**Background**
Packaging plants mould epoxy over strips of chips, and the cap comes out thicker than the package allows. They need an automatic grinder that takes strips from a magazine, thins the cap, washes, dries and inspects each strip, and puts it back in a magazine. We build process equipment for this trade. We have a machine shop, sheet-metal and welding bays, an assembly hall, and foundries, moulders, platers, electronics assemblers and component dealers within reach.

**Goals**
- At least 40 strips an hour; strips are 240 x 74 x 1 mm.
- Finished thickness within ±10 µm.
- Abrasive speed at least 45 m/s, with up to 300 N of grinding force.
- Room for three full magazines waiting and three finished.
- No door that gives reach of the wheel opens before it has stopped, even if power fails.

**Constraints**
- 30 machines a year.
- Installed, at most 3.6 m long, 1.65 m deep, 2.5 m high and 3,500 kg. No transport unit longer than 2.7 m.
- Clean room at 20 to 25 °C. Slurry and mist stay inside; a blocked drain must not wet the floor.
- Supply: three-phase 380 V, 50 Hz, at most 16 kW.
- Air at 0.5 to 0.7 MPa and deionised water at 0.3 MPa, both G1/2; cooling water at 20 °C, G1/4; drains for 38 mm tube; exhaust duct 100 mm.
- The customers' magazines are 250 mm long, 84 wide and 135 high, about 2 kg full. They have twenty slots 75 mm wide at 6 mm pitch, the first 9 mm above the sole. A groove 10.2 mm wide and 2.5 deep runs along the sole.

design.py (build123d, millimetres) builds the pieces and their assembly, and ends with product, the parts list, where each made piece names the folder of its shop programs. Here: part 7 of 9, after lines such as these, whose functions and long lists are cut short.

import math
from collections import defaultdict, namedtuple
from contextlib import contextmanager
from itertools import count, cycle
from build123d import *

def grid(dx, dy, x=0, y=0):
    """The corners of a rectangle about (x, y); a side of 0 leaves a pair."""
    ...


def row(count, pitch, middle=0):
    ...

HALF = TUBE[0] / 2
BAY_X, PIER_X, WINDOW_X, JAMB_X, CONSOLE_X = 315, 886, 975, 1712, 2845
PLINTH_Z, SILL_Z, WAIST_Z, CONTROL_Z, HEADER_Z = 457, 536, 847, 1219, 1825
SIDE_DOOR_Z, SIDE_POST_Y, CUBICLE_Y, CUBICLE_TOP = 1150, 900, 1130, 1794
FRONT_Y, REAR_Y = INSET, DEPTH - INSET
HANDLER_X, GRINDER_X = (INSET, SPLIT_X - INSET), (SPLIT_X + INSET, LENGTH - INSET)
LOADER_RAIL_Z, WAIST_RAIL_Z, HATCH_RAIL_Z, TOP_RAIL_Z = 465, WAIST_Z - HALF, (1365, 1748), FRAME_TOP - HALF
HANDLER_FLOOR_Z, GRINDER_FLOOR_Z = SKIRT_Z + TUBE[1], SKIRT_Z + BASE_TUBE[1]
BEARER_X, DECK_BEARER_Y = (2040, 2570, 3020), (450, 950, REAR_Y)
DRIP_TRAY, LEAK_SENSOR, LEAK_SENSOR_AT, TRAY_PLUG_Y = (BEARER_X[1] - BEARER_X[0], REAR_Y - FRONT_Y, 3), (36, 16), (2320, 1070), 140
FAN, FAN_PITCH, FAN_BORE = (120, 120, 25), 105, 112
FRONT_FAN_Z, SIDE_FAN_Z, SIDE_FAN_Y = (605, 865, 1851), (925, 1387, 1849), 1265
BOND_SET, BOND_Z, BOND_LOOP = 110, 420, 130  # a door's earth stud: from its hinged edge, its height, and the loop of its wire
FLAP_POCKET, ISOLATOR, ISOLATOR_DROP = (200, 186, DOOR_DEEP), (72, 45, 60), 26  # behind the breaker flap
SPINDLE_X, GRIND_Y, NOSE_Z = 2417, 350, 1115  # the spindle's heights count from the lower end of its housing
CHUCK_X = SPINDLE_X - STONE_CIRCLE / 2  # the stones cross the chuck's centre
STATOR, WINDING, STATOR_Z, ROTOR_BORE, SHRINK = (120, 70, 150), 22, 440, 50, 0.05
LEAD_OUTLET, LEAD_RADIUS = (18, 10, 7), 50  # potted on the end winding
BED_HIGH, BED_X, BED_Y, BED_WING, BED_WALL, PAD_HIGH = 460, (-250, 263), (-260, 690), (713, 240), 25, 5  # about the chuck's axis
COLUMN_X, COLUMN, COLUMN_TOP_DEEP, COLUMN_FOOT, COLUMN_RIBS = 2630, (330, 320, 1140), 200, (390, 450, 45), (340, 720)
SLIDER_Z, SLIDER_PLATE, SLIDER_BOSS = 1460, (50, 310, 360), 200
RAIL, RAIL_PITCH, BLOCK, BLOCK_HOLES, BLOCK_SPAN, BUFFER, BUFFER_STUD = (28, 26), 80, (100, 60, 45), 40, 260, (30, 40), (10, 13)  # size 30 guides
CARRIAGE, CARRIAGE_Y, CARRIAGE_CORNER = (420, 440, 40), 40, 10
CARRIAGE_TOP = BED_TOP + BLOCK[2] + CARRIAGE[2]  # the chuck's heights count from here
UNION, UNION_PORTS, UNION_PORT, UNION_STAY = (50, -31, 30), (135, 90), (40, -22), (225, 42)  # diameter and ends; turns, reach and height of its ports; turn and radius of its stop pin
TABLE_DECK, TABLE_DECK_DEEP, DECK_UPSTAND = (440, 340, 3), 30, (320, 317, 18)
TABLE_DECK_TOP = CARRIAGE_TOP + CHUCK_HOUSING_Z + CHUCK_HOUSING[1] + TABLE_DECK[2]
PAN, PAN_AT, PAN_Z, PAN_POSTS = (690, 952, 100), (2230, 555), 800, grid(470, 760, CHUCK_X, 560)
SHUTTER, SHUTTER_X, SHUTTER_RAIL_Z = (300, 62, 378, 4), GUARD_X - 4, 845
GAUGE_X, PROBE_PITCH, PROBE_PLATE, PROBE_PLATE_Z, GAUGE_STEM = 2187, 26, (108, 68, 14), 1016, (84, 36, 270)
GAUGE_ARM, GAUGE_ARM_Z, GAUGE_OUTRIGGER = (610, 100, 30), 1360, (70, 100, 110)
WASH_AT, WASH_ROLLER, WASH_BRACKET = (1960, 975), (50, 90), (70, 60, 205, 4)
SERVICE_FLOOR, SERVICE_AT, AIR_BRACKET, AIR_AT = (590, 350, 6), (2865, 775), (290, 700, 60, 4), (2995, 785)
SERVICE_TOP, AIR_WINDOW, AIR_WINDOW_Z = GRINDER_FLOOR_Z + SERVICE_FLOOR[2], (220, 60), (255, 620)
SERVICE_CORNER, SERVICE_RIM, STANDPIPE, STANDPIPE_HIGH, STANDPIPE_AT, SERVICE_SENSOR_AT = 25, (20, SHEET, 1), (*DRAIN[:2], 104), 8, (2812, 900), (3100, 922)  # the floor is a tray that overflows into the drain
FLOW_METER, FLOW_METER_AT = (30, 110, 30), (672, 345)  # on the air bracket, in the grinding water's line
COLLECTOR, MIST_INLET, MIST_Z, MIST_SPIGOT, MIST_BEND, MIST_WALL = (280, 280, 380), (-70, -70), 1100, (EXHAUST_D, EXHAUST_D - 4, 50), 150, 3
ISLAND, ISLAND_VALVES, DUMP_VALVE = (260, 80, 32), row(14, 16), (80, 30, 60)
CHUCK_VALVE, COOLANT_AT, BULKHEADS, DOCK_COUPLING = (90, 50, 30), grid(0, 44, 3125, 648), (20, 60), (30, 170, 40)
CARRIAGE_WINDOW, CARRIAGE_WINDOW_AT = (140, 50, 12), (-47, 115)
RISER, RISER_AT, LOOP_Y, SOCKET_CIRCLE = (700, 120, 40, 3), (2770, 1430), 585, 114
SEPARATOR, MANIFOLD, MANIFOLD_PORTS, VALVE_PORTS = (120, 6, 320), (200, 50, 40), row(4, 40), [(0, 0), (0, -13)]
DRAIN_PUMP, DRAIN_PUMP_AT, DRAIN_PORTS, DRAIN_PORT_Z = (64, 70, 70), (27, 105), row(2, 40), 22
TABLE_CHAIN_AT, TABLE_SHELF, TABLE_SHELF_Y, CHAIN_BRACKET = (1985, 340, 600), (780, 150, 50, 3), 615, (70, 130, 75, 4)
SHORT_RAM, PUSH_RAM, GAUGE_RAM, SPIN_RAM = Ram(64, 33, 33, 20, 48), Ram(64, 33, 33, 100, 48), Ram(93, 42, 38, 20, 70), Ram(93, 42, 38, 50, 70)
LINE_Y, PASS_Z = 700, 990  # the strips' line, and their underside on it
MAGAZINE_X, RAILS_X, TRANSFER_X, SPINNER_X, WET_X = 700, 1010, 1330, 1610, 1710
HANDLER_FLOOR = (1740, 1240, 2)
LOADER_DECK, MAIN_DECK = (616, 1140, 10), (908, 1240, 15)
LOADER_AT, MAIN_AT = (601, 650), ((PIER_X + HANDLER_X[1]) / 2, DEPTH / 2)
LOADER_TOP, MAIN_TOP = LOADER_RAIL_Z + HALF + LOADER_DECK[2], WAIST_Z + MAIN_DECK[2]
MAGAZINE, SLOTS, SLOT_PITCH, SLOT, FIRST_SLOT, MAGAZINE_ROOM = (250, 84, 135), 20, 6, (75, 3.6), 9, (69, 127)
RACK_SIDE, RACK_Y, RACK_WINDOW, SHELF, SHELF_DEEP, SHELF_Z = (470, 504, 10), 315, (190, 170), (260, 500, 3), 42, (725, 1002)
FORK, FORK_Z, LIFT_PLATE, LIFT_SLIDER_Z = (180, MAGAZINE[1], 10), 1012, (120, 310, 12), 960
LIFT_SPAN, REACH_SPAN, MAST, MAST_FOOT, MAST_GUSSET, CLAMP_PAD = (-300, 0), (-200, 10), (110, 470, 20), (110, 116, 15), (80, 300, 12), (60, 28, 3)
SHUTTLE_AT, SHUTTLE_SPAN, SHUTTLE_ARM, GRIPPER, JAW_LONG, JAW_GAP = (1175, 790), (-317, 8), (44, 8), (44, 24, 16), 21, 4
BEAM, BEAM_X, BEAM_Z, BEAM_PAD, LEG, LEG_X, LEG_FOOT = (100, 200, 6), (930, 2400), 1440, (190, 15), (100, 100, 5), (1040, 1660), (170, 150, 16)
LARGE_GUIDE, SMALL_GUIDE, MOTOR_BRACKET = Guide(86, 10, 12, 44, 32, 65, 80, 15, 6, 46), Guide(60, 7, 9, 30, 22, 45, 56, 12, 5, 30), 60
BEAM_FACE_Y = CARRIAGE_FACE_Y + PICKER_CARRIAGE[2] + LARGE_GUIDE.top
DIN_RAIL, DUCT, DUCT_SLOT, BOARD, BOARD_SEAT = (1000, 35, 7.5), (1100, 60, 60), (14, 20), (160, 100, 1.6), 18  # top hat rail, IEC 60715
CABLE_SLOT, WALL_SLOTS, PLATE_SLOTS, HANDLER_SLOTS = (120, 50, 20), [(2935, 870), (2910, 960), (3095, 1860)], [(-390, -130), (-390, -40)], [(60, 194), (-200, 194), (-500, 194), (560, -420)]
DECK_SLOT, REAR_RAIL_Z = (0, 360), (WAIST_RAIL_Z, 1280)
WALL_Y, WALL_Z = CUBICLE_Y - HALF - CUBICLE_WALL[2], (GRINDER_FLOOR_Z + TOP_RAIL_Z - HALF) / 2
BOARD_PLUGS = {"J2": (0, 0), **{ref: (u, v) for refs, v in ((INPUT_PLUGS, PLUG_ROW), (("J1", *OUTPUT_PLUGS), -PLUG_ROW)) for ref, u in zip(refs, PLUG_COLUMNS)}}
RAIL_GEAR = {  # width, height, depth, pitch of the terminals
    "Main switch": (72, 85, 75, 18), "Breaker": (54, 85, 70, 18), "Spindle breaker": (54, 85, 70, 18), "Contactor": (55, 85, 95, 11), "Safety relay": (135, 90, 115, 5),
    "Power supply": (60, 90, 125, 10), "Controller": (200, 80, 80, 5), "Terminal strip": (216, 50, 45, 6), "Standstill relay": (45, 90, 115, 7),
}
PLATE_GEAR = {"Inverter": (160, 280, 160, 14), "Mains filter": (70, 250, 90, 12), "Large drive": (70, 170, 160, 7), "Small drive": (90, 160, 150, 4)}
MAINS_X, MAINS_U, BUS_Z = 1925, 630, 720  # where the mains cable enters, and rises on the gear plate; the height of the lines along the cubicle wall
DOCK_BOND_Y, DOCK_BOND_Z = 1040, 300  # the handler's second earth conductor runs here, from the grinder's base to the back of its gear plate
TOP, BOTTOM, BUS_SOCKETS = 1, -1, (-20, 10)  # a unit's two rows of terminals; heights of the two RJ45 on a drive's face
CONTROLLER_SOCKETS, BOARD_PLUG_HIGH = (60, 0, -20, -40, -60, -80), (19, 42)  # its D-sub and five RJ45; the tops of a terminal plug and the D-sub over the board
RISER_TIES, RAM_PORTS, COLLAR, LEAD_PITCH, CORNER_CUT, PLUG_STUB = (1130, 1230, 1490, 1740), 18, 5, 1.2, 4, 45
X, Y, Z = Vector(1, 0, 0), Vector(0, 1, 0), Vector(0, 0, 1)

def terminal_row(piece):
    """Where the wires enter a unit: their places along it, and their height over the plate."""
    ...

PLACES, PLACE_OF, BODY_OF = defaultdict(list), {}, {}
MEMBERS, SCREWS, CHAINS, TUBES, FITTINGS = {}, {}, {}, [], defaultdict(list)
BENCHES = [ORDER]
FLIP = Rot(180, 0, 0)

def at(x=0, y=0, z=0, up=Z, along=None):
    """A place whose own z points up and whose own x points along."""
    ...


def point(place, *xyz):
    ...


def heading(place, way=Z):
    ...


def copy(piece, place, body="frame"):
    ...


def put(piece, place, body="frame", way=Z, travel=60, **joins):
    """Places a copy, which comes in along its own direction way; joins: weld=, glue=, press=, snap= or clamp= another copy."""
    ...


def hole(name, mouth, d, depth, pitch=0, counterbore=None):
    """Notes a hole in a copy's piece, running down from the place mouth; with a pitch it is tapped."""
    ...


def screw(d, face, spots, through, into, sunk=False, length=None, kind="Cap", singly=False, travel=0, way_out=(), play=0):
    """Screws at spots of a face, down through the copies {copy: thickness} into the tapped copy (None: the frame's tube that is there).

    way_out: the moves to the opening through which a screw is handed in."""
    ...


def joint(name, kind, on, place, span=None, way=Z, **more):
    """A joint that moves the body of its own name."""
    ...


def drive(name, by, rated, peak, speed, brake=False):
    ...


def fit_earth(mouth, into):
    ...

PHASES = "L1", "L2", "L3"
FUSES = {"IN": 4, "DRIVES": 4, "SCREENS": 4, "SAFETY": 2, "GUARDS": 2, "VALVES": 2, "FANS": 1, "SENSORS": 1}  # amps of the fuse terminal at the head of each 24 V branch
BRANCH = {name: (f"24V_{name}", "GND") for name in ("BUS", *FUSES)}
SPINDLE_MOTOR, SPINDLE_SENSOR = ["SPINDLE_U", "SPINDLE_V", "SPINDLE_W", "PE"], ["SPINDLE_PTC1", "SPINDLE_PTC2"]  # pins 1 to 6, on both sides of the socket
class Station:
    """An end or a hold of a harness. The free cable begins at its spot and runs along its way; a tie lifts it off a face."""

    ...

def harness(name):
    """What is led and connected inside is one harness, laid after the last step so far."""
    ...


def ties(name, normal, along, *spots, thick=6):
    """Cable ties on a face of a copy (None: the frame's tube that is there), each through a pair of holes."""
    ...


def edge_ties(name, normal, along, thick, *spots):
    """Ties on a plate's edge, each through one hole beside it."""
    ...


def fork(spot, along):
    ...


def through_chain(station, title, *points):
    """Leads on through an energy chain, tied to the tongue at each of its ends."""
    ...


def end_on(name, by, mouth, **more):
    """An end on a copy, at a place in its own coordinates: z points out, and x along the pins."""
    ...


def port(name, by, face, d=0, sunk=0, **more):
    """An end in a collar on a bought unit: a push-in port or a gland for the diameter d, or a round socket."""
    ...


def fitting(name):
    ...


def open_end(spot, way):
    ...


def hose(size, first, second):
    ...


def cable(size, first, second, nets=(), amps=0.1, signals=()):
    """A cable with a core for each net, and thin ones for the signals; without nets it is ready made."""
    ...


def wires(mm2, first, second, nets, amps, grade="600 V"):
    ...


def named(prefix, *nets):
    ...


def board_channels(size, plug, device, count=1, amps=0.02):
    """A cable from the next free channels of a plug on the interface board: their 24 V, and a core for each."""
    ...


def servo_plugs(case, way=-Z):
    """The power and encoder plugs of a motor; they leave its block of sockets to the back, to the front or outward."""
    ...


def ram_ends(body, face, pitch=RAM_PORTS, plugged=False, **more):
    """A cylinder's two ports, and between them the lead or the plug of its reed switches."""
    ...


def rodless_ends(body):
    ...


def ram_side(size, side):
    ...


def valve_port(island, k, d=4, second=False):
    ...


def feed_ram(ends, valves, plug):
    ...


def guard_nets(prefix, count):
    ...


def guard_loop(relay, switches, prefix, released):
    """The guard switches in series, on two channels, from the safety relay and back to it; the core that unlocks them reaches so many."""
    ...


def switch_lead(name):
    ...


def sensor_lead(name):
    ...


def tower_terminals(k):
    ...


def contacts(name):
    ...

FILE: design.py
class Gear:
    """A gear plate with its rails, drives and ducts. The level ducts, at the heights rows, end on the upright one."""

    def __init__(self, name, face, rows, upright):
        self.name, self.face, self.rows, self.upright, self.lanes, self.ways = name, face, rows, upright, cycle(row(2, DUCT_SLOT[1])), defaultdict(list)
        self.front = Vector(heading(face))
        self.middle = upright[0] - math.copysign((DUCT[0] + DUCT[1]) / 2, upright[0])
        for place in [Pos(*upright) * Rot(0, 0, 90)] + [Pos(self.middle, v) for v in rows]:
            self.duct = put("Wiring duct", face * place)
            screw(5, face * place * Pos(0, 0, 2), grid(DUCT[0] - 300, 0), {self.duct: 2}, name, length=8, kind="Button")

    def rail(self, u, v, *pieces):
        rail, edge, units = put("Din rail", self.face * Pos(u, v)), DIN_RAIL[0] / 2 - 10, []
        screw(5, PLACE_OF[rail] * Pos(0, 0, 1), grid(DIN_RAIL[0] - 300, 0), {rail: 1}, self.name, kind="Button")
        for piece in pieces:
            wide = RAIL_GEAR.get(piece, BOARD)[0]
            unit = put(piece, PLACE_OF[rail] * Pos(edge - wide / 2, 0), travel=20, snap=rail)
            if piece == "Main switch":
                knob = copy("Main switch knob", PLACE_OF[unit], "main switch")
                self.last_step = {**BENCHES[-1].pop(), "put": [unit, knob]}  # its shaft would not pass the posts with the plate
                joint("main switch", "hinge", "frame", PLACE_OF[unit], (0, 90), holds_by=[knob, unit])
            units.append(unit if piece in RAIL_GEAR else put("Interface board", PLACE_OF[unit] * Pos(0, 0, BOARD_SEAT), travel=20, snap=unit))
            edge -= wide + 12
        return units

    def screwed(self, piece, us, v):
        units = [put(piece, self.face * Pos(u, v)) for u in us]
        for unit in units:
            screw(5, PLACE_OF[unit] * Pos(0, 0, 4), grid(120 * (piece == "Inverter"), PLATE_GEAR[piece][1] + 18), {unit: 4}, self.name, length=10)
        return units

    def spot(self, u, v, w=0):
        return Vector(point(self.face, u, v, w))

    def tie(self, u, v, along):
        return ties(self.name, self.front, along, self.spot(u, v))[0]

    def terminals(self, unit, side, nets):
        """The next free terminals in a unit's row. A strip's ways go through, and those of one net are bridged."""
        piece, nets = unit.rpartition("-")[0], list(nets)
        (places, level), (_, high, _, pitch) = terminal_row(piece), {**RAIL_GEAR, **PLATE_GEAR}[piece]
        groups = self.ways[unit, piece == "Terminal strip" or side]
        first, _, sides = next((g for g in groups if g[1][:len(nets)] == nets and side not in g[2]), (sum(len(g[1]) for g in groups), nets, []))
        groups.extend([(first, nets, sides)] * (not sides))
        sides.append(side)
        station = end_on(unit, "ferrule", at((places[first] + places[first + len(nets) - 1]) / 2, side * high / 2, level, Y * side, -X), pitch=pitch)
        station.pins = {net: k for k, net in enumerate(nets, 1)}
        return station

    def plug(self, ref):
        place = PLACE_OF[self.board] * Pos(*BOARD_PLUGS[ref], BOARD_PLUG_HIGH[ref == "J2"])
        return Station("ends", "board", place.position, heading(place), {"board": self.board, "ref": ref, "out": heading(place), "keyed": "coding pins", "fitted_in_place": True})

    def socket(self, unit, k, by="RJ45"):
        piece = unit.rpartition("-")[0]
        return end_on(unit, by, at(CONTROLLER_SOCKETS[k], 0, RAIL_GEAR[piece][2]) if piece == "Controller" else at(0, BUS_SOCKETS[k], PLATE_GEAR[piece][2]), keyed="labels")

    def entry(self, spot, lane=None):
        """The corners of a wire's way from a spot through a slot into the nearest duct, to its far side or to a lane, and whether the duct is a level one."""
        u, v, w = point(self.face.inverse(), *spot)
        if abs(u - self.upright[0]) < DUCT[1] / 2:
            return [Vector(u, v, max(w, 20))], False
        level = min(self.rows, key=lambda height: abs(height - v))
        lane = lane or math.copysign(DUCT_SLOT[1] / 2, level - v)
        wall, slot = level + math.copysign(DUCT[1] / 2, v - level), self.middle + DUCT_SLOT[1] * round((u - self.middle) / DUCT_SLOT[1])
        return [Vector(u, v, max(w, 20)), Vector(u + (slot - u) * (level + lane - v) / (wall - v), level + lane, max(w, 20))], True

    def lead(self, first, second, stub=12, last_stub=12, over=()):
        """Leads wires through the ducts, which they leave by a slot or over the wall; the short links between neighbours are bent by hand."""
        lane, tail = next(self.lanes), [second.spot + (second.lift or Vector()) * 5 + second.way * (PLUG_STUB if second.title == "board" else last_stub), *over]
        spots = first.spot + first.way * stub, tail.pop()
        shared = len({self.entry(spot, lane)[0][-1].Y for spot in spots}) == 1
        (start, from_level), (finish, to_level) = (self.entry(spot, shared and lane) for spot in spots)
        turns = [Vector(self.upright[0] + lane, way[-1].Y, DUCT[2] / 2) for way, level in ((start, from_level), (finish, to_level)) if level and start[-1].Y != finish[-1].Y]
        corners = [start[-1], *turns, finish[-1]]
        inside = sum((b - a).length for a, b in zip(corners, corners[1:]))
        for way, onward in ((start, corners[1]), (finish, corners[-2])):
            low, reach = Vector(way[-1].X, way[-1].Y, DUCT[2] / 2), math.dist(tuple(way[-1])[:2], tuple(onward)[:2])
            if way[-1].Z > DUCT[2] and reach > 150:
                way.append(low + (Vector(onward.X, onward.Y, low.Z) - low) * (90 / reach))
        outside = (first.spot - self.spot(*corners[0])).length + (second.spot - self.spot(*corners[-1])).length
        return first.to(*(self.spot(*corner) for corner in start + turns + finish[::-1]), *tail, second, **({"in": self.duct} if inside + DUCT[1] / 2 > outside else {"dressed": True}))

    def outlet(self, slot, along):
        """The tie before a slot at which a harness gathers, and a function that leads on from there through the ducts."""
        root, stubs = ties(self.name, self.front, along, self.spot(*slot) - along * 130)[0], count(-70, -DUCT_SLOT[1])
        return root, lambda station, *more: self.lead(root, station, next(stubs), *more)

    def link(self, nets, mm2, amps, *units):
        """Single wires from unit to unit, each given with its row of terminals."""
        stations = [self.terminals(*unit, nets) if isinstance(unit, tuple) else unit for unit in units]
        for first, second in zip(stations, stations[1:]):
            wires(mm2, first, self.lead(first, second), nets, amps)

    def servo(self, name, root, drive, plugs, *points):
        """The motor and encoder cables of a drive; they keep out of the ducts."""
        motor, encoder = named(name, "U", "V", "W") + ["PE"], named(name, "5V", "0V", "DATA+", "DATA-")
        brake = named(name, "BRAKE+", "BRAKE-") * plugs[0].title.startswith("Brake")
        terminals = root.to(*points, self.terminals(drive, BOTTOM, motor + brake + encoder))
        cable("6x0.5 screened" if brake else "4x0.5 screened", terminals, plugs[0], motor, int(plugs[0].title.split()[-2]) / 200, brake)
        cable("4x0.14 screened", terminals, plugs[1], encoder)

    def sensor(self, signal, ducted, lead):
        """A three-wire sensor: its 24 V, its 0 V and an input of the controller."""
        nets = [*BRANCH["SENSORS"], signal]
        cable("3x0.14", ducted(self.terminals(self.controller, TOP, nets)), lead, nets)

    def returns(self, neutral, amps, *units):
        """A neutral and an earth wire to each unit, from terminals of its own."""
        for unit in units:
            self.link([neutral, "PE"], 1.5, amps, (self.mains, BOTTOM), (unit, TOP))

    def island_supply(self, title, ducted, socket):
        """A valve island's electronics stay on; the safety relay holds its dump valve open, on two channels."""
        nets = [*BRANCH["VALVES"], *named(title, "AIR_A", "AIR_B")]
        cable("4x0.25", ducted(self.terminals(self.relay, TOP, nets)), socket, nets, 0.6)

    def wire_controls(self, title, contactors, bus, *commands):
        """The fused 24 V branches, the contactors and the drives' safe torque off on the safety relay, and the data cables."""
        with harness(title + " 24 V"):
            self.link(BRANCH["BUS"], 1.5, 10, (self.supply, BOTTOM), (self.strip, BOTTOM))
            for name, *units in (("IN", (self.controller, BOTTOM), self.plug("J1")), ("SENSORS", (self.controller, BOTTOM)), *((name, (self.relay, BOTTOM)) for name in ("SAFETY", "GUARDS", "VALVES"))):
                self.link(BRANCH[name], 1 if FUSES[name] > 2 else 0.5, FUSES[name], (self.strip, BOTTOM), *units)
            self.link(BRANCH["DRIVES"], 0.5, FUSES["DRIVES"], (self.strip, TOP), *((drive, TOP) for drive in bus))  # the drives and the bus stay awake when the contactors drop
            self.link(named(title, "STO_A", "STO_B"), 0.5, 0.2, (self.relay, TOP), *((drive, TOP) for drive in bus))
            for k, contactor in enumerate(contactors, 1):
                self.link(named(f"{title} K{k}", "A1", "A2"), 0.5, 0.3, (self.relay, BOTTOM), (contactor, BOTTOM))
                self.link(named(f"{title} K{k}", 21, 22), 0.5, 0.1, (self.relay, TOP), (contactor, TOP))  # a welded contactor bars the reset
            self.link(named(title, "SAFE", "RESET", "OPEN", *commands), 0.5, 0.1, (self.relay, BOTTOM), (self.controller, BOTTOM))
        with harness(title + " data"):
            ribbon = self.socket(self.controller, 0, "D-sub 37")
            cable("37x0.14", ribbon, ribbon.to(ribbon.spot + (self.spot(70, 0, 70) - self.spot(0, 0)), self.plug("J2")))
            for source, unit in zip([self.controller, *bus], bus):
                first, second = self.socket(source, int(source == self.controller)), self.socket(unit, 1)
                span = second.spot - first.spot
                bows = [first.spot + span * k + self.front * ((1 - k) * span.dot(self.front) + 42) for k in ((0.5,) if span.length < 150 else (0.25, 0.8))]
                cable("Cat6", first, first.to(*bows, second))

def wire_stator(stator, socket):
    """The winding's leads lie a quarter turn round under the top cap, so that the socket can be drawn out.
    The earth lead is bonded to the core, which is shrunk into the sleeve."""
    top, radius = STATOR[2] + WINDING + LEAD_OUTLET[2] / 2, LEAD_RADIUS
    with harness("Spindle leads"):
        winding = end_on(stator, "lead", at(radius, 0, top, Y), pitch=2.8)
        bow = [Vector(point(PLACE_OF[stator] * Rot(0, 0, turn), radius + out, 0, top + up)) for turn, out, up in ((35, 0, 1.5), (70, 4, 2), (88, 6, 15))]
        pins = winding.to(*bow, end_on(socket, "solder", at(z=16, up=-Z), pitch=2.8))
        wires(2.5, winding, pins, SPINDLE_MOTOR, 16, "PTFE")
        wires(0.5, winding, pins, SPINDLE_SENSOR, 0.1, "PTFE")


def wire_mains(gear):
    aux, feeder, first, second, spindle, servos, pumps = gear.switches
    with harness("Mains"):
        gland, nets = PLACE_OF["Mains gland-1"], (*PHASES, "N", "PE")
        source = open_end(point(gland, 0, 0, -90), Z)
        top = source.to(Station("holds", "gland", point(gland, 0, 0, 16), Z, {"by": "Mains gland-1"}), *(gear.tie(MAINS_U, v, Z) for v in row(3, 360, -160)))
        cable("5x6", source, top.to(gear.terminals(gear.mains, BOTTOM, nets)), nets, 22)
        gear.link(nets[:4], 6, 22, (gear.mains, TOP), (gear.isolator, TOP))
        gear.link(named("main", *PHASES), 6, 22, (gear.isolator, BOTTOM), (first, TOP), (feeder, TOP), (aux, TOP))
        gear.link(["MAIN_N"], 6, 8, (gear.isolator, BOTTOM), (gear.mains, BOTTOM))
        gear.link(named("K1", *PHASES), 6, 20, (first, BOTTOM), (second, BOTTOM))
        gear.link(named("safe", *PHASES), 6, 20, (second, TOP), (spindle, TOP), (servos, TOP))
        gear.link(named("Q1", *PHASES), 4, 16, (spindle, BOTTOM), (gear.filter, TOP))
        filtered = named("filtered", *PHASES)
        clean, inverter = (gear.terminals(unit, BOTTOM, filtered) for unit in (gear.filter, gear.inverter))
        wires(4, clean, clean.to(gear.tie(425, -90, X), inverter), filtered, 16)
        gear.link(["PE"], 6, 0, (gear.mains, BOTTOM), (gear.filter, TOP))
        stud = end_on("Earth stud-1", "ring M6", at(z=6, up=X, along=Z))
        wires(6, stud, gear.lead(stud.to(gear.tie(440, -640, Z)), gear.terminals(gear.mains, BOTTOM, ["PE"]), 80), ["PE"], 0)
        for net, drive in zip(named("Q2", *PHASES), gear.drives[::-1]):
            gear.link([net], 1.5, 4, (servos, BOTTOM), (drive, TOP))
        gear.returns("MAIN_N", 4, *gear.drives, gear.supply)
        gear.link(["PE"], 6, 0, (gear.mains, TOP), (gear.inverter, TOP))
        gear.link(["Q3_L1"], 1.5, 2, (aux, BOTTOM), (gear.supply, TOP))
        gear.link(["Q3_L2", "Q3_L3"], 1.5, 3, (aux, BOTTOM), (pumps, BOTTOM))


def wire_services(gear):
    """From the cubicle to the valves and the pump, and with the hoses up the riser to the gauge, the feed and the wheel spindle."""
    (x, y), riser_x, island, chuck_valve, manifold = AIR_AT, RISER_AT[0], "Valve island-1", "Chuck valve-1", FITTINGS["Water manifold-1"]
    back, (low, high), arm_y = x - AIR_BRACKET[3], AIR_WINDOW_Z, GRIND_Y + COLUMN[1] / 2 + PAD_HIGH + GAUGE_ARM[2]
    with harness("Column"):
        root, ducted = gear.outlet(PLATE_SLOTS[0], X)
        parting = root.to(gear.spot(PLATE_SLOTS[0][0] + 50, PLATE_SLOTS[0][1], 24), gear.spot(*PLATE_SLOTS[0], -6), fork((WALL_SLOTS[0][0] + 12, WALL_Y - 70, WALL_SLOTS[0][1]), -Y))
        bracket = parting.to(*ties("Air bracket-1", -X, -Y, (back, y + 90, 870)))
        riser = ties("Riser-1", -X, Z, *((riser_x, LOOP_Y, z) for z in RISER_TIES))
        bracket.to((130, 60, -230), (0, 0, -70), *riser)
        inputs, switches, valves = (ducted(gear.plug(ref)) for ref in ("J3", "J4", "J7"))

        # valves, switches and pump
        bus, power = (parting.to((4, 135 - u, 45), port(island, by, at(u, ISLAND[1] / 2, ISLAND[2] / 2, Y))) for by, u in (("M12 4", 40), ("M8 4", 80)))
        cable("Cat6", root.to((60, 10, -110), (20, 28, -30), gear.socket(gear.drives[-1], 0)), bus)
        gear.island_supply("grinder", ducted, power)
        upper, lower = ties(None, -X, -Z, *((GRINDER_X[1] - HALF, SIDE_POST_Y, z) for z in (680, 460)))
        parting.to((-70, 30, 160), upper, lower)
        board_channels("2x0.25", switches, upper.to(port("Air unit-1", "lead", at(-28, 25, 34, Y), 4)))
        board_channels("2x0.25", switches, lower.to((90, 130, 0), port("Flow meter-1", "lead", at(FLOW_METER[0] / 2, -25, FLOW_METER[2] / 2, X), 4)))
        board_channels("2x0.25", switches, lower.to((-32, 85, 105), *ties(None, Z, -Y, (GRINDER_X[1], y, GRINDER_FLOOR_Z)), (42, 22, -16), port("Flow switch-1", "lead", at(11, 0, 45, X), 4)))
        for u in MANIFOLD_PORTS:
            board_channels("2x0.25", valves, lower.to(port("Water valves-1", "lead", at(u, 25, 54), 4)), amps=0.2)
        behind_island = bracket.to(*ties("Air bracket-1", -X, -Z, (back, y + 10, 795), (back, y + 10, 670)))
        nets = [*BRANCH["SENSORS"], *named("chuck", "A_ON", "A_HELD", "B_ON", "B_HELD")]
        cable("6x0.25", ducted(gear.terminals(gear.controller, TOP, nets)), behind_island.to(port(chuck_valve, "M8 6", at(-12, 18, 50, Y))), nets, 0.2)
        output = gear.plug("J8")
        board_channels("2x0.25", ducted(output, PLUG_STUB, [output.spot + (0, 68, -35)]), behind_island.to((40, -20, 200), port("Drain pump-1", "lead", at(z=DRAIN_PUMP[2]), 4)), amps=0.5)
        gear.sensor("SEPARATOR_FULL", ducted, behind_island.to((120, 0, 130), (50, 0, 14), end_on("Level switch-1", "lead", at(z=19))))
        gear.sensor("SERVICE_LEAK", ducted, lower.to(port("Leak sensor-1", "lead", at(z=LEAK_SENSOR[1]), 4)))
        nets = ["PUMP_L", "MAIN_N", "PE"]
        cable("3x1.5", ducted(gear.terminals(gear.mains, BOTTOM, nets)), behind_island.to(port("Vacuum pump-1", "lead", at(-40, 0, 190), 8)), nets, 2.5)

        # gauge
        arm = riser[1].to(*ties("Gauge arm-1", Y, -X, *((u, arm_y, GAUGE_ARM_Z) for u in (2610, 2430, 2250)), thick=GAUGE_ARM[2]))
        gauge = [arm.to((14, 172, 0), (-45, 110, 0), (-35, 20, 0), end) for end in ram_ends("Gauge cylinder body-1", ram_side(GAUGE_RAM, -1))]
        stem = arm.to((-55, 196, 190), (-115, 110, 200), (-95, -15, 170), (-15, -15, 80), *ties("Gauge stem-1", -Y, -Z, point(PLACE_OF["Gauge stem-1"], 8, -GAUGE_STEM[1] / 2, 160)))
        for k in range(1, 5):
            nets = [*BRANCH["SENSORS"], f"PROBE_{k}"]
            probes = ducted(gear.terminals(gear.controller, TOP, [*BRANCH["SENSORS"], *named("probe", 1, 2, 3, 4)])) if k == 1 else probes
            cable("3x0.14", probes, stem.to(end_on(f"Probe-{k}", "lead", at(z=68))), nets)

        # feed and wheel spindle
        power, encoder = (riser[-1].to((40, 70, 0), plug) for plug in servo_plugs("Brake servo 750 case-1", X))
        under_drives = root.to(gear.tie(-130, -130, -X), gear.tie(0, -130, -X))
        gear.servo("feed", under_drives, gear.drives[0], (power, encoder))
        socket = riser[-1].to((270, 150, 130), (90, 210, 90), (5, 100, 10), end_on("Spindle socket-1", "M23", at(30, 0, 27, X)))
        cable("4x4 screened", under_drives.to(gear.tie(150, -140, -X), gear.terminals(gear.inverter, BOTTOM, SPINDLE_MOTOR + SPINDLE_SENSOR)), socket, SPINDLE_MOTOR, 16, SPINDLE_SENSOR)
        slide_x = COLUMN_X - BLOCK[2] - SLIDER_PLATE[0] - 4
        head = riser[-1].to((115, 0, 165), (2, 0, 50), *ties("Feed bracket-1", -X, -Z, (slide_x, LOOP_Y, SLIDER_Z + 280)))
        foot = head.to(*ties("Feed bracket-1", -X, -Y - Z * 2, (slide_x, GRIND_Y + 185, SLIDER_Z + 140)), (-12, 2, 240), (-10, 0, 130), *ties("Feed bracket-1", -X, -Z, (slide_x, GRIND_Y + 125, SLIDER_Z - 220)))
        coolant_in, coolant_out = map(fitting, FITTINGS["Motor jacket-1"])
        wheel, seal = map(fitting, FITTINGS["Nose cap-1"])
        head.to(coolant_in)
        head.to((85, 145, -25), (30, 125, -45), (3, 60, -8), coolant_out)
        foot.to((132, 100, 20), (45, 85, 3), (6, 45, 0), wheel)
        foot.to((90, 160, 20), (85, 50, 0), seal)

        # the hoses' sources
        top, middle, bottom = ties("Air bracket-1", -X, Z, *((back, y - 90, z) for z in (822, 560, 380)))
        riser[0].to(riser[0].spot + (-16, 0, -70), (-110, -90, 170), top, middle, bottom)

        def through_window(tie, z, station):
            return tie.to(Vector(back - 8, tie.spot.Y + 6, z + 50), Vector(x - 2, (tie.spot.Y + station.spot.Y) / 2, z), station)

        feed_ram(gauge, [through_window(top, high + 8, valve_port(island, 8, second=k)) for k in (0, 1)], inputs)
        hose("10x7.5", through_window(top, high - 8, valve_port(island, 10, 10)), seal)
        metered = at(0, FLOW_METER[1] / 2, FLOW_METER[2] / 2, Y)
        hose("10x7.5", top.to(Vector(back - 8, y - 88, high + 50), Vector(x - 2, y - 92, high - 5), (2, 6, 130), port("Flow meter-1", "fitting", metered, 10, sunk=COLLAR)), wheel)
        hose("8x5", through_window(bottom, low, fitting(manifold[3])), top.to((200, -5, -25), fitting(FITTINGS["Rinse bar-1"][0])))
        for name, tall, jacket in zip(("Coolant union-1", "Flow switch-1"), BULKHEADS, (coolant_in, coolant_out)):
            hose("8x5", middle.to(Vector(back - 8, y - 150, 440 + tall / 2), (-30, -10, 110), end_on(name, "fitting", at(z=tall))), jacket)

    with harness("Service hoses"):
        drain, wet, dry = map(fitting, FITTINGS["Separator shell-1"][:3])
        suction, delivery = (port("Drain pump-1", "fitting", at(-DRAIN_PUMP[0] / 2, v, DRAIN_PORT_Z, -X), 8) for v in DRAIN_PORTS)
        hose("8x5", drain, drain.to(suction))
        hose("8x5", delivery, delivery.to(open_end(point(at(*STANDPIPE_AT, SERVICE_TOP), -6, 0, -40), Z)))
        hose("8x5", dry, dry.to(port("Vacuum pump-1", "fitting", at(90, 30, 200), 8)))
        hose("8x5", wet, wet.to(port(chuck_valve, "fitting", at(22, 0, CHUCK_VALVE[2]), 8)))
        water = fitting(manifold[2])
        hose("8x5", water, water.to((14, 55, -52), port("Flow meter-1", "fitting", at(0, -FLOW_METER[1] / 2, FLOW_METER[2] / 2, -Y), 8)))
        water = fitting(manifold[1])
        hose("8x5", water, water.to(Vector(x, water.spot.Y, low), port(chuck_valve, "fitting", at(-20, -CHUCK_VALVE[1] / 2, 18, -Y), 8)))
        air = valve_port(island, 12, 8, True)
        hose("8x5", air, air.to(Vector(x - 2, air.spot.Y, high), port(chuck_valve, "fitting", at(-34, CHUCK_VALVE[1] / 2, 18, Y), 8)))
        air = port("Air unit-1", "fitting", at(55, 0, 34, X), 8)
        hose("8x5", air, air.to((15, 50, -190), (5, 65, -50), port(island, "fitting", at(ISLAND[0] / 2, -20, ISLAND[2] / 2, X), 8)))


def dock_ends(side):
    """Air, water, the handler's mains, the safety loop and the network, on one side of the docking coupling."""
    kinds = ("fitting", 8), ("fitting", 8), ("M17", 0), ("M12 8", 0), ("M12 4", 0)
    return [port("Dock coupling-1", by, at(side * DOCK_COUPLING[0] / 2, v, DOCK_COUPLING[2] / 2, X * side), d) for (by, d), v in zip(kinds, row(5, 26))]


FEEDER, STOP_LOOP = (*named("Q4", *PHASES), "MAIN_N", "PE"), named("link", "A1", "A2", "B1", "B2", "STILL1", "STILL2")  # the last two are closed while the wheel is at rest, and let the handler's guards be released


def wire_table(gear):
    """Along the cubicle wall to the table's servo, the leak sensor, the washer and the handler, and through the chain to the chuck and the dresser."""
    (u, v), island, (chain_x, _, shelf_z) = PLATE_SLOTS[1], "Valve island-1", TABLE_CHAIN_AT
    with harness("Table"):
        root, ducted = gear.outlet((u, v), X)
        first, second, third, last = ties("Cubicle wall-1", -Y, -X, *((x, WALL_Y, BUS_Z) for x in (2700, 2500, 2320, 2140)))
        root.to(gear.spot(u + 40, v, 22), gear.spot(u - 5, v, -28), (150, -30, 200), (90, -8, 50), first, second, third, last)
        plugs = [second.to((10, 75, 22), plug) for plug in servo_plugs("Servo 750 case-1")]
        gear.servo("table", root, gear.drives[1], plugs)
        behind_pan, nets = last.to(*ties("Cubicle wall-1", -Y, Z, (WASH_AT[0], WALL_Y, PAN_Z + 70))), ["WASH_MOTOR", "GND"]
        cable("2x0.75", ducted(gear.terminals(gear.relay, TOP, nets)), behind_pan.to(port("Wash motor case-1", "lead", at(z=-95, up=-Z), 6)), nets, 0.9)
        rail = behind_pan.to((85, 130, 55), (25, 95, 50), (2, 40, 10), *ties("Shutter rail-1", Z, -Y, (GRINDER_X[0], 950, SHUTTER_RAIL_Z + HALF)))
        shutter = [rail.to(end) for end in rodless_ends("Rodless body-1")]

        air, water, mains, safety, network = (last.to(Vector(end.spot.X / 2 + last.spot.X / 2, WALL_Y - 24, end.spot.Z / 2 + BUS_Z / 2), end) for end in dock_ends(1))
        cable("6x0.25", ducted(gear.terminals(gear.relay, TOP, STOP_LOOP)), safety, STOP_LOOP)
        cable("5x1", ducted(gear.terminals(gear.mains, TOP, FEEDER)), mains, FEEDER, 6)
        cable("Cat6", root.to((330, -70, 230), (30, 25, 50), gear.socket(gear.controller, 2)), network)
        feed, rising = ties("Cubicle wall-1", -Y, -X, (2890, WALL_Y, BUS_Z)) + ties("Cubicle wall-1", -Y, Z, (3020, WALL_Y, 560))
        first.to(feed, rising)
        hose("8x5", feed.to(port(island, "fitting", at(ISLAND[0] / 2, 20, ISLAND[2] / 2, X), 8)), air)
        hose("8x5", rising.to((-55, 130, 130), (-45, 20, 15), fitting(FITTINGS["Water manifold-1"][0])), water)

        shelf = last.to((30, 125, 75), *ties("Table shelf-1", Z, -Y, *((chain_x, y, shelf_z) for y in (930, 740))))
        window = Vector(CHUCK_X, GRIND_Y, CARRIAGE_TOP) + CARRIAGE_WINDOW_AT
        carriage = through_chain(shelf, "Table").to(*ties("Carriage-1", Z, X, window - X * 100, thick=CARRIAGE[2]))
        plugs = [carriage.to(window + (u, -4, -16), plug) for u, plug in zip((0, 14), servo_plugs("Servo 750 case-2", Z))]
        gear.servo("chuck", root, gear.drives[2], plugs)
        for turn, v, points in zip(UNION_PORTS, row(2, 24), ([window + (-22, 4, -20), (-24, 40, -2)], [window + (-14, 10, -20), (-14, 38, 0)])):
            union = carriage.to(*points, end_on("Union body-1", "fitting", Rot(0, 0, turn) * at(UNION_PORT[0], 0, UNION_PORT[1], X)))
            hose("8x5", rising.to(port("Chuck valve-1", "fitting", at(-CHUCK_VALVE[0] / 2, v, 18, -X), 8)), union)
        under = carriage.to((-110, -5, -45), *ties("Table deck-1", -Z, X, (CHUCK_X + 50, GRIND_Y + 135, TABLE_DECK_TOP - TABLE_DECK[2])))
        dresser = [under.to((-20, 0, -20), end) for end in ram_ends("Short cylinder body-1", FLIP)]
        for end in dresser:
            hole("Table deck-1", at(end.spot.X, end.spot.Y, TABLE_DECK_TOP), 9, TABLE_DECK[2])
        inputs = ducted(gear.plug("J6"))
        feed_ram(dresser, [feed.to((10, 60, -45), valve_port(island, 13, second=k)) for k in (0, 1)], inputs)
        for k in (0, 1):
            hose("4x2.5", feed.to((10, 70, -70), valve_port(island, 11, second=k)), shutter[k])
        nets = [BRANCH["SENSORS"][0], *named("shutter", "SHUT", "OPEN")]
        cable("3x0.14", ducted(gear.terminals(gear.controller, TOP, nets)), shutter[2], nets)
        falling = ties("Cubicle wall-1", -Y, -Z, *((LEAK_SENSOR_AT[0], WALL_Y, z) for z in row(3, -140, 420)))
        gear.sensor("BED_LEAK", ducted, second.to(*falling, port("Leak sensor-2", "lead", at(z=LEAK_SENSOR[1]), 4)))
        gear.sensor("PAN_FULL", ducted, first.to((55, 70, -70), (45, 10, -5), end_on("Level switch-2", "lead", at(z=19))))


def wire_console(gear):
    """Under the roof to the collector, the guard switches, the tower and the console."""
    right, under, rear_face = GRINDER_X[1], TOP_RAIL_Z - HALF, FRONT_Y + HALF
    with harness("Console"):
        root, ducted = gear.outlet((gear.upright[0], 830), Z)
        cubicle = ties(None, -Z, -X, *((x, REAR_Y, CUBICLE_TOP - HALF) for x in (2960, 2720, 2520)))
        root.to((150, -110, 10), (70, -20, -8), *cubicle)
        side = ties(None, -Z, -Y, *((right, y, under) for y in (700, 480, 220)))
        parting = root.to(Vector(WALL_SLOTS[-1][0] + 10, CUBICLE_Y + 20, WALL_SLOTS[-1][1] - 25), fork((WALL_SLOTS[-1][0], WALL_Y - 60, WALL_SLOTS[-1][1] + 10), -Y))
        parting.to((-70, 200, -35), *side)
        nets = ["MIST_L", "MAIN_N", "PE"]
        cable("3x1.5", ducted(gear.terminals(gear.mains, BOTTOM, nets)), parting.to(port("Mist collector-1", "lead", at(COLLECTOR[0] / 2, 40, -180, X), 8)), nets, 1.2)

        post = ties(None, Y, -Z, *((CONSOLE_X, rear_face, z) for z in (1850, 1550, 1250, 970)))
        side[-1].to((130, 60, -20), *ties(None, Y, -X, (2990, rear_face, TOP_RAIL_Z)), *post)
        hatch = post[0].to(*ties(None, Y, -X, *((x, rear_face, HATCH_RAIL_Z[1]) for x in (2720, 2460))))
        side_post = parting.to(*ties(None, -X, -Z, *((right - HALF, SIDE_POST_Y, z) for z in row(3, -270, 1490))))
        switches = [tie.to((dx, dy, -35), switch_lead(name)) for tie, name, dx, dy in (
            (cubicle[2], "Cubicle switch-2", 25, -10), (cubicle[1], "Cubicle switch-1", 25, -10), (side[0], "Guard lock-7", -10, 25), (side[1], "Guard lock-6", -10, 25))]
        switches.insert(2, side_post.to((-60, 55, -15), (-28, 14, -40), switch_lead("Guard lock-3")))
        switches += [tie.to(before, (12, 30, -35), switch_lead(name)) for tie, name, before in ((hatch, "Guard lock-1", (65, 66, -5)), (post[-1], "Guard lock-2", (45, 68, 0)))]
        guard_loop(ducted(gear.terminals(gear.relay, TOP, guard_nets("grinder guard", len(switches)))), switches, "grinder guard", len(switches))

        lamps, buttons = ducted(gear.plug("J9")), ducted(gear.plug("J5"))
        board_channels("4x0.25", lamps, side[-1].to((30, 50, -110), (0, 0, -60), tower_terminals(2), cover="sleeve"), 3, 0.2)
        upper, middle, lower = ties(None, Y, -Z, *((right, rear_face, z) for z in (1800, 1560, 1340)))
        side[-1].to(upper, middle, lower)
        power, network = (middle.to((20, 45, 45), end_on("Monitor-1", by, at(u, 40, -55, -Z))) for by, u in (("pluggable 5.08 2", 80), ("RJ45", 40)))
        cable("2x0.75", ducted(gear.terminals(gear.strip, TOP, BRANCH["SCREENS"])), power, BRANCH["SCREENS"], 2)
        cable("Cat6", ducted(gear.socket(gear.controller, 3), PLUG_STUB), network)
        *pushes, buzzer, stop_button = (lower.to((25, 40, 15), contacts(name)) for name in ("Push button-1", "Push button-2", "Push button-3", "Buzzer-1", "Stop button-1"))
        for button in pushes:
            board_channels("2x0.25", buttons, button)
        board_channels("2x0.25", lamps, buzzer)
        nets = named("grinder stop", "A1", "A2", "B1", "B2")
        cable("4x0.25", ducted(gear.terminals(gear.relay, BOTTOM, nets)), stop_button, nets)
    with harness("Keyboard"):
        computer = end_on("Monitor-1", "USB-A", at(-80, -50, -55, -Z))
        post = computer.to((50, 70, 130), *ties(None, X, -Z, (CONSOLE_X + HALF, FRONT_Y, 1180)))
        cable("USB", computer, post.to((-10, 70, 15), end_on("Keyboard-1", "lead", at(-134, 30, 7))))
    aux, feeder, first, second, spindle, servos, pumps = gear.switches
    with harness("Cubicle links"):
        gear.link(FEEDER[:3], 1.5, 6, (feeder, BOTTOM), (gear.mains, BOTTOM))
        for net in ("PUMP_L", "MIST_L"):
            gear.link([net], 1.5, 2.5, (pumps, TOP), (gear.mains, TOP))
        gear.link(named("K3", "A1", "A2"), 0.5, 0.3, (gear.controller, TOP), (pumps, BOTTOM))
        gear.link(SPINDLE_MOTOR[:3], 1.5, 0.1, (gear.inverter, TOP), (gear.standstill, TOP))  # the turning rotor's voltage keeps the guards locked
        gear.link([*BRANCH["SAFETY"], *named("still", "A", "B")], 0.5, 0.2, (gear.relay, BOTTOM), (gear.standstill, BOTTOM))
        source = gear.terminals(gear.strip, BOTTOM, BRANCH["FANS"])
        here = gear.lead(source, gear.tie(gear.upright[0], -520, Z), 12, 70).to((-35, -80, -160), *ties(None, -Y, Z, (right, REAR_Y - HALF, 560)))
        for k, z in enumerate(SIDE_FAN_Z, 4):
            here = here.to(*ties(None, -Y, Z, *((right, REAR_Y - HALF, z - drop) for drop in (380, 150) if z - drop > here.spot.Z)))
            cable("2x0.25", source, here.to(end_on(f"Fan-{k}", "lead", at(20, FAN[1] / 2, FAN[2] - 5, Y))), BRANCH["FANS"], 0.2)
    gear.wire_controls("Grinder", (first, second), (gear.inverter, *gear.drives), "WASH")


def wire_bonds(title, gear, tie_at, studs, posts):
    """An earth wire from the mains terminals to each of two doors, with a loop between the hinge's post and the stud."""
    with harness(title + " earths"):
        for side, stud, post in zip((-1, 1), studs, posts):
            inward = Vector(heading(gear.face, X * -side))
            source, end = gear.terminals(gear.mains, TOP, ["PE"]), end_on(f"Bonding stud-{stud}", "ring M6", at(z=6, up=Y, along=Z))
            tie = gear.lead(source, gear.tie(side * tie_at[0], tie_at[1], Z), 12, 70).to(*ties(None, inward, Z, Vector(*post, BOND_Z - 30) + inward * HALF))
            wires(4, source, tie.to((tie.spot + end.spot) / 2 + inward * 12 - Z * BOND_LOOP, end), ["PE"], 0, "flex")


def wire_dock_bond(gear):
    """The handler's second earth conductor, which passes no plug."""
    first, second = "Bonding stud-1", fit_earth(at(BAY_X - HALF, DOCK_BOND_Y, DOCK_BOND_Z, X, Z), gear.name)
    with harness("Dock earth"):
        source, end = (end_on(stud, "ring M6", at(z=6, up=-X, along=Z)) for stud in (first, second))
        floor = ties("Handler floor-1", Z, -X, *((x, DOCK_BOND_Y, HANDLER_FLOOR_Z + HANDLER_FLOOR[2]) for x in row(6, -240, 1040)))
        wires(10, source, source.to((125, 30, 55), *floor, end), ["PE"], 0, "flex")


def slot_exit(gear, slot, along):
    """The way of a harness that dives through a slot of the handler's gear plate."""
    return gear.spot(*slot, 26) - along * 55, gear.spot(*slot, -3)


def plate_back(gear, along, *spots):
    return ties(gear.name, X, along, *((BAY_X - HALF, y, z) for y, z in spots))


def deck_ties(along, *spots, under=False):
    return ties("Main deck-1", -Z if under else Z, along, *((x, y, WAIST_Z if under else MAIN_TOP) for x, y in spots), thick=MAIN_DECK[2])


def deck_hole(x, y, d):
    hole("Main deck-1", at(x, y, MAIN_TOP), d, MAIN_DECK[2])
    return Vector(x, y, MAIN_TOP - MAIN_DECK[2] / 2)


def valve_pair(tie, k, *points):
    return [tie.to(*points, valve_port("Valve island-2", k, second=second)) for second in (False, True)]


def wire_handler_gear(gear):
    aux, first, second, servos = gear.switches
    with harness("Handler mains"):
        for side, nets in ((TOP, FEEDER[:4]), (BOTTOM, named("handler", *PHASES, "N"))):
            source, poles = gear.terminals(gear.mains, side, nets), end_on("Isolator-1", "ferrule", at(0, side * ISOLATOR[1] / 4, -ISOLATOR[2], -Z), pitch=ISOLATOR[0] / 4)
            wires(1.5, source, gear.lead(source, poles, 12, gear.spot(gear.upright[0], 0).Y - poles.spot.Y), nets, 6)
        gear.link(named("handler", *PHASES), 1.5, 6, (gear.mains, TOP), (first, TOP), (aux, TOP))
        gear.link(named("K4", *PHASES), 1.5, 5, (first, BOTTOM), (second, BOTTOM))
        gear.link(named("K5", *PHASES), 1.5, 5, (second, TOP), (servos, TOP))
        for k, net in enumerate(named("Q6", *PHASES)):
            gear.link([net], 1.5, 5, (servos, BOTTOM), *((drive, TOP) for drive in gear.twins[k::3]))
        gear.returns("HANDLER_N", 4, *gear.twins, gear.supply)
        gear.link(["Q5_L1"], 1.5, 2, (aux, BOTTOM), (gear.supply, TOP))
        earth = gear.terminals(gear.mains, BOTTOM, ["PE"])
        wires(6, earth, gear.lead(earth, end_on("Earth stud-2", "ring M6", at(z=6, up=Y, along=Z)), 12, 70), ["PE"], 0)
    gear.wire_controls("Handler", (first, second), gear.twins)


def wire_loader(gear):
    """Down the back of the gear plate to the pusher and the paddle, and in two hanging loops to the mast and the lift."""
    mast_y, edge = LINE_Y + MAGAZINE[1] / 2 + LIFT_PLATE[2] + LARGE_GUIDE.top + MAST[2] / 2, MAGAZINE_X + LIFT_PLATE[0] / 2

    def on_deck(along, *spots):
        return ties("Loader deck-1", Z, along, *((x, y, LOADER_TOP) for x, y in spots), thick=LOADER_DECK[2])

    with harness("Loader"):
        root, ducted = gear.outlet(HANDLER_SLOTS[0], Y)
        top, middle, low = plate_back(gear, -Z, (820, 1110), (860, 950), (860, 660))
        root.to(*slot_exit(gear, HANDLER_SLOTS[0], Y), (18, -70, 105), top, middle, (22, 0, 130), low)
        source = top.to(*plate_back(gear, -Y, (940, 1320), (1120, 1330)), *ties(None, Z, X, *((x, REAR_Y, REAR_RAIL_Z[1] + HALF) for x in (500, 700))))
        source = source.to((-45, -4, 140), *ties(None, -Y, Z, *((PIER_X, REAR_Y - HALF, z) for z in (1155, 1020))), *deck_ties(X, (1080, 1100)))
        first, second = ducted(gear.plug("J3")), ducted(gear.plug("J4"))
        feed_ram([top.to((-12, 55, 8), end) for end in ram_ends("Push cylinder body-1", ram_side(PUSH_RAM, 1))], valve_pair(source, 0, (-55, -55, 22)), first)
        corner = low.to(*on_deck(-Y, (440, 740)))
        front = corner.to(*on_deck(X, (590, 610)))
        feed_ram([front.to((-18, 40, -4), end) for end in rodless_ends("Rodless body-2")], valve_pair(source, 1, (-65, -55, 22)), first)
        rear = low.to(*on_deck(Y, (420, 1010)), *on_deck(X, (560, 1160)))
        gear.servo("reach", root, gear.drives[0], [rear.to((-22, 55, -6), plug) for plug in servo_plugs("Servo 400 case-4")])

        rib = middle.to((-330, -10, -60), (-190, -10, -160), (-45, 5, -110), *ties("Mast gusset-1", -X, Z, (MAGAZINE_X - MAST_GUSSET[2] / 2, mast_y + 26, 810), thick=MAST_GUSSET[2]))
        gear.servo("lift", root, gear.drives[1], [rib.to((2, 58, -90), plug) for plug in servo_plugs("Brake servo 400 case-1", Z)])
        mast = rib.to((-66, 36, 40), (-30, 20, 92), (2, 0, 50), *edge_ties("Mast-1", X, -Z, MAST[2], (MAGAZINE_X + MAST[0] / 2, mast_y, 1010)))
        lift = mast.to((4, 81, -100), (6, 72, -190), (6, 40, -215), (5, 6, -185), (2, 0, -90), *edge_ties("Lift plate-1", X, Z, LIFT_PLATE[2], *((edge, LINE_Y + (MAGAZINE[1] + LIFT_PLATE[2]) / 2, z) for z in (960, 1160))))
        *ports, reeds = ram_ends("Short cylinder body-3", ram_side(SHORT_RAM, 1), plugged=True)
        feed_ram([*(lift.to((28, 8, -8), end) for end in ports), lift.to((20, 18, -36), (30, 6, -12), reeds)], valve_pair(source, 2, (-75, -55, 22)), second)
        stile = ties("Rack side-1", -X, Z, *((MAGAZINE_X - SHELF[0] / 2 - RACK_SIDE[2], RACK_Y + RACK_SIDE[0] / 2 - 15, z - 155) for z in SHELF_Z), thick=0)
        corner.to((-45, 55, -58), *stile)
        for k, tie in enumerate(stile, 1):
            board_channels("3x0.14", second, tie.to((-40, 20, -48), (-15, 2, -42), sensor_lead(f"Magazine sensor-{k}")))


def wire_deck(gear):
    """Over the main deck to the valve island and the shuttle; under it to the strip lift, the transfer table, the spinner and the grinder."""
    island, slot, under = "Valve island-2", Vector(*MAIN_AT, MAIN_TOP - MAIN_DECK[2] / 2) + DECK_SLOT, WAIST_RAIL_Z - HALF
    with harness("Deck"):
        root, ducted = gear.outlet(HANDLER_SLOTS[1], Y)
        back = root.to(*slot_exit(gear, HANDLER_SLOTS[1], Y), (18, -90, 115), *plate_back(gear, -Z, (1100, 1100)), *plate_back(gear, Y, (1200, 975)), *ties(None, Z, X, *((x, REAR_Y, WAIST_Z) for x in (520, 700))))
        back = back.to((-130, 5, 6), *deck_ties(X, (990, 1295)))
        behind_island, hub = back.to(*deck_ties(X, (1230, 1300))), back.to(*deck_ties(-Y, (1140, 1170)))
        bus, power = (behind_island.to((-35, 40, 0), port(island, by, at(u, ISLAND[1] / 2, ISLAND[2] / 2, Y))) for by, u in (("M12 4", 40), ("M8 4", 80)))
        cable("Cat6", root.to((80, -230, -150), (-35, -90, -40), gear.socket(gear.drives[-1], 0)), bus)
        gear.island_supply("handler", ducted, power)
        inputs = ducted(gear.plug("J5"))

        # shuttle and gripper
        beside = hub.to(*deck_ties(-Y, (1170, 1000)))
        near = beside.to(*deck_ties(X, (1330, 915)))
        gear.servo("shuttle", root, gear.drives[2], [near.to((58, 48, -4), plug) for plug in servo_plugs("Servo 100 case-1")], (12, 85, -112))
        arm, leg_y = PLACE_OF["Shuttle arm-1"], BEAM_FACE_Y + BEAM_PAD[1]
        leg = beside.to((115, -30, -66), (0, -45, -62), (-52, -22, -34), (-30, -3, -4), *ties("Gantry leg-1", -Y, X, (LEG_X[0], leg_y, 945), thick=LEG[2] + 2))
        moving = leg.to((-60, 124, 0), (25, 120, 0), (88, 60, 0), (35, 2, 0), *ties("Shuttle arm-1", Y, X, point(arm, 0, -25, 38), thick=12))
        moving = moving.to((-45, 45, -50), (-12, 60, -8), *ties("Shuttle arm-1", Z, Y, point(arm, 0, -42, 100), thick=SHUTTLE_ARM[1]))
        jaw, sensor = (moving.to(end_on("Gripper body-1", by, at(u, GRIPPER[1] / 2, 5, Y))) for by, u in (("fitting", -4), ("lead", 4)))
        hose("4x2.5", beside.to((-110, -65, 25), valve_port(island, 7, second=True)), jaw)
        sensors = ducted(gear.terminals(gear.controller, BOTTOM, [*BRANCH["SENSORS"], "STRIP_HELD", "STRIP_SEEN"]))
        cable("3x0.14", sensors, sensor, [*BRANCH["SENSORS"], "STRIP_HELD"])

        # strip lift and transfer table
        across = hub.to((-150, 150, 85), slot + (-38, -2, 0), (-5, 55, -4), *ties(None, -Z, -Y, (slot.X, DECK_BEARER_Y[1], under)))
        well, near = deck_hole(RAILS_X + 75, LINE_Y, 22), across.to(*deck_ties(-X, (1200, 725), under=True))
        feed_ram([near.to(well + (35, 8, -45), well, (25, 0, -10), end) for end in ram_ends("Short cylinder body-2", ram_side(SHORT_RAM, 1), plugged=True, after="@strip lift")], valve_pair(across, 3, slot + (-10, -55, -62), slot - X * 20), inputs)
        cable("3x0.14", sensors, near.to((64, 8, -122), (36, 6, -138), (11, 3, -122), deck_hole(well.X + 20, well.Y + 18, 22), sensor_lead("Strip sensor-1")), [*BRANCH["SENSORS"], "STRIP_SEEN"])  # its bow under the deck takes the lift's stroke
        table = across.to(Vector(TRANSFER_X, LINE_Y + 70, under - 10), deck_hole(TRANSFER_X, LINE_Y, 22), fitting(FITTINGS["Transfer table-1"][0]))
        hose("8x5", across.to(slot + (0, -55, -62), slot - X * 8, valve_port(island, 4, 8)), table)

        # spinner
        first, second = deck_ties(X, (1490, slot.Y), (1630, slot.Y), under=True)
        hub.to((-270, 15, 55), slot + X * 10, (-90, 0, -12), first, second)
        across = first.to((-40, 75, 0), *ties(None, -Z, -Y, (SPINNER_X + 85, DECK_BEARER_Y[1], under)))
        feed_ram([across.to((32, 25, -3), end) for end in ram_ends("Spin cylinder body-1", ram_side(SPIN_RAM, 1))], valve_pair(first, 5, slot + (70, 4, -26), slot + (15, 10, 0)), inputs)
        hose("8x5", first.to(slot + (85, 0, -30), slot + (28, 10, 4), valve_port(island, 6, 8)), across.to((48, 150, -40), (52, 50, -25), fitting(FITTINGS["Spin quill-1"][0])))
        gear.servo("spinner", root, gear.drives[3], [across.to((40, 160, 90), (28, 125, -25), (10, 55, -70), plug) for plug in servo_plugs("Servo 400 case-1")])

        # from the grinder
        air, water, mains, safety, network = (second.to(Vector(HANDLER_X[1] - 50, end.spot.Y - 10, end.spot.Z / 2 + 400), end) for end in dock_ends(-1))
        cable("6x0.25", safety, ducted(gear.terminals(gear.relay, TOP, STOP_LOOP)), STOP_LOOP)
        cable("5x1", mains, gear.lead(root, gear.terminals(gear.mains, BOTTOM, FEEDER), -190), FEEDER, 6)
        cable("Cat6", network, ducted(gear.socket(gear.controller, 2), PLUG_STUB))
        well = deck_hole(1550, 1130, 30)
        hose("8x5", air, second.to(well + (35, -55, -45), well + (3, -12, -42), well + Y * 5, (60, -10, 18), port(island, "fitting", at(ISLAND[0] / 2, -20, ISLAND[2] / 2, X), 8)))
        low, high = ties("Gantry leg-2", -X, -Y, *((LEG_X[1] - LEG[0] / 2, leg_y + 70, z) for z in (985, 1020)), thick=LEG[2] + 2)
        rinse, blow = (end_on(f"Bowl nozzle-{k}", "fitting", at(16, 0, 9, X)) for k in (1, 2))
        hose("8x5", water, second.to(well + (8, -26, -45), well - Y * 3, (-55, 130, -22), low, rinse))
        hose("8x5", blow, blow.to(high, (130, -75, 105), (25, -50, 20), valve_port(island, 12, 8, True)))
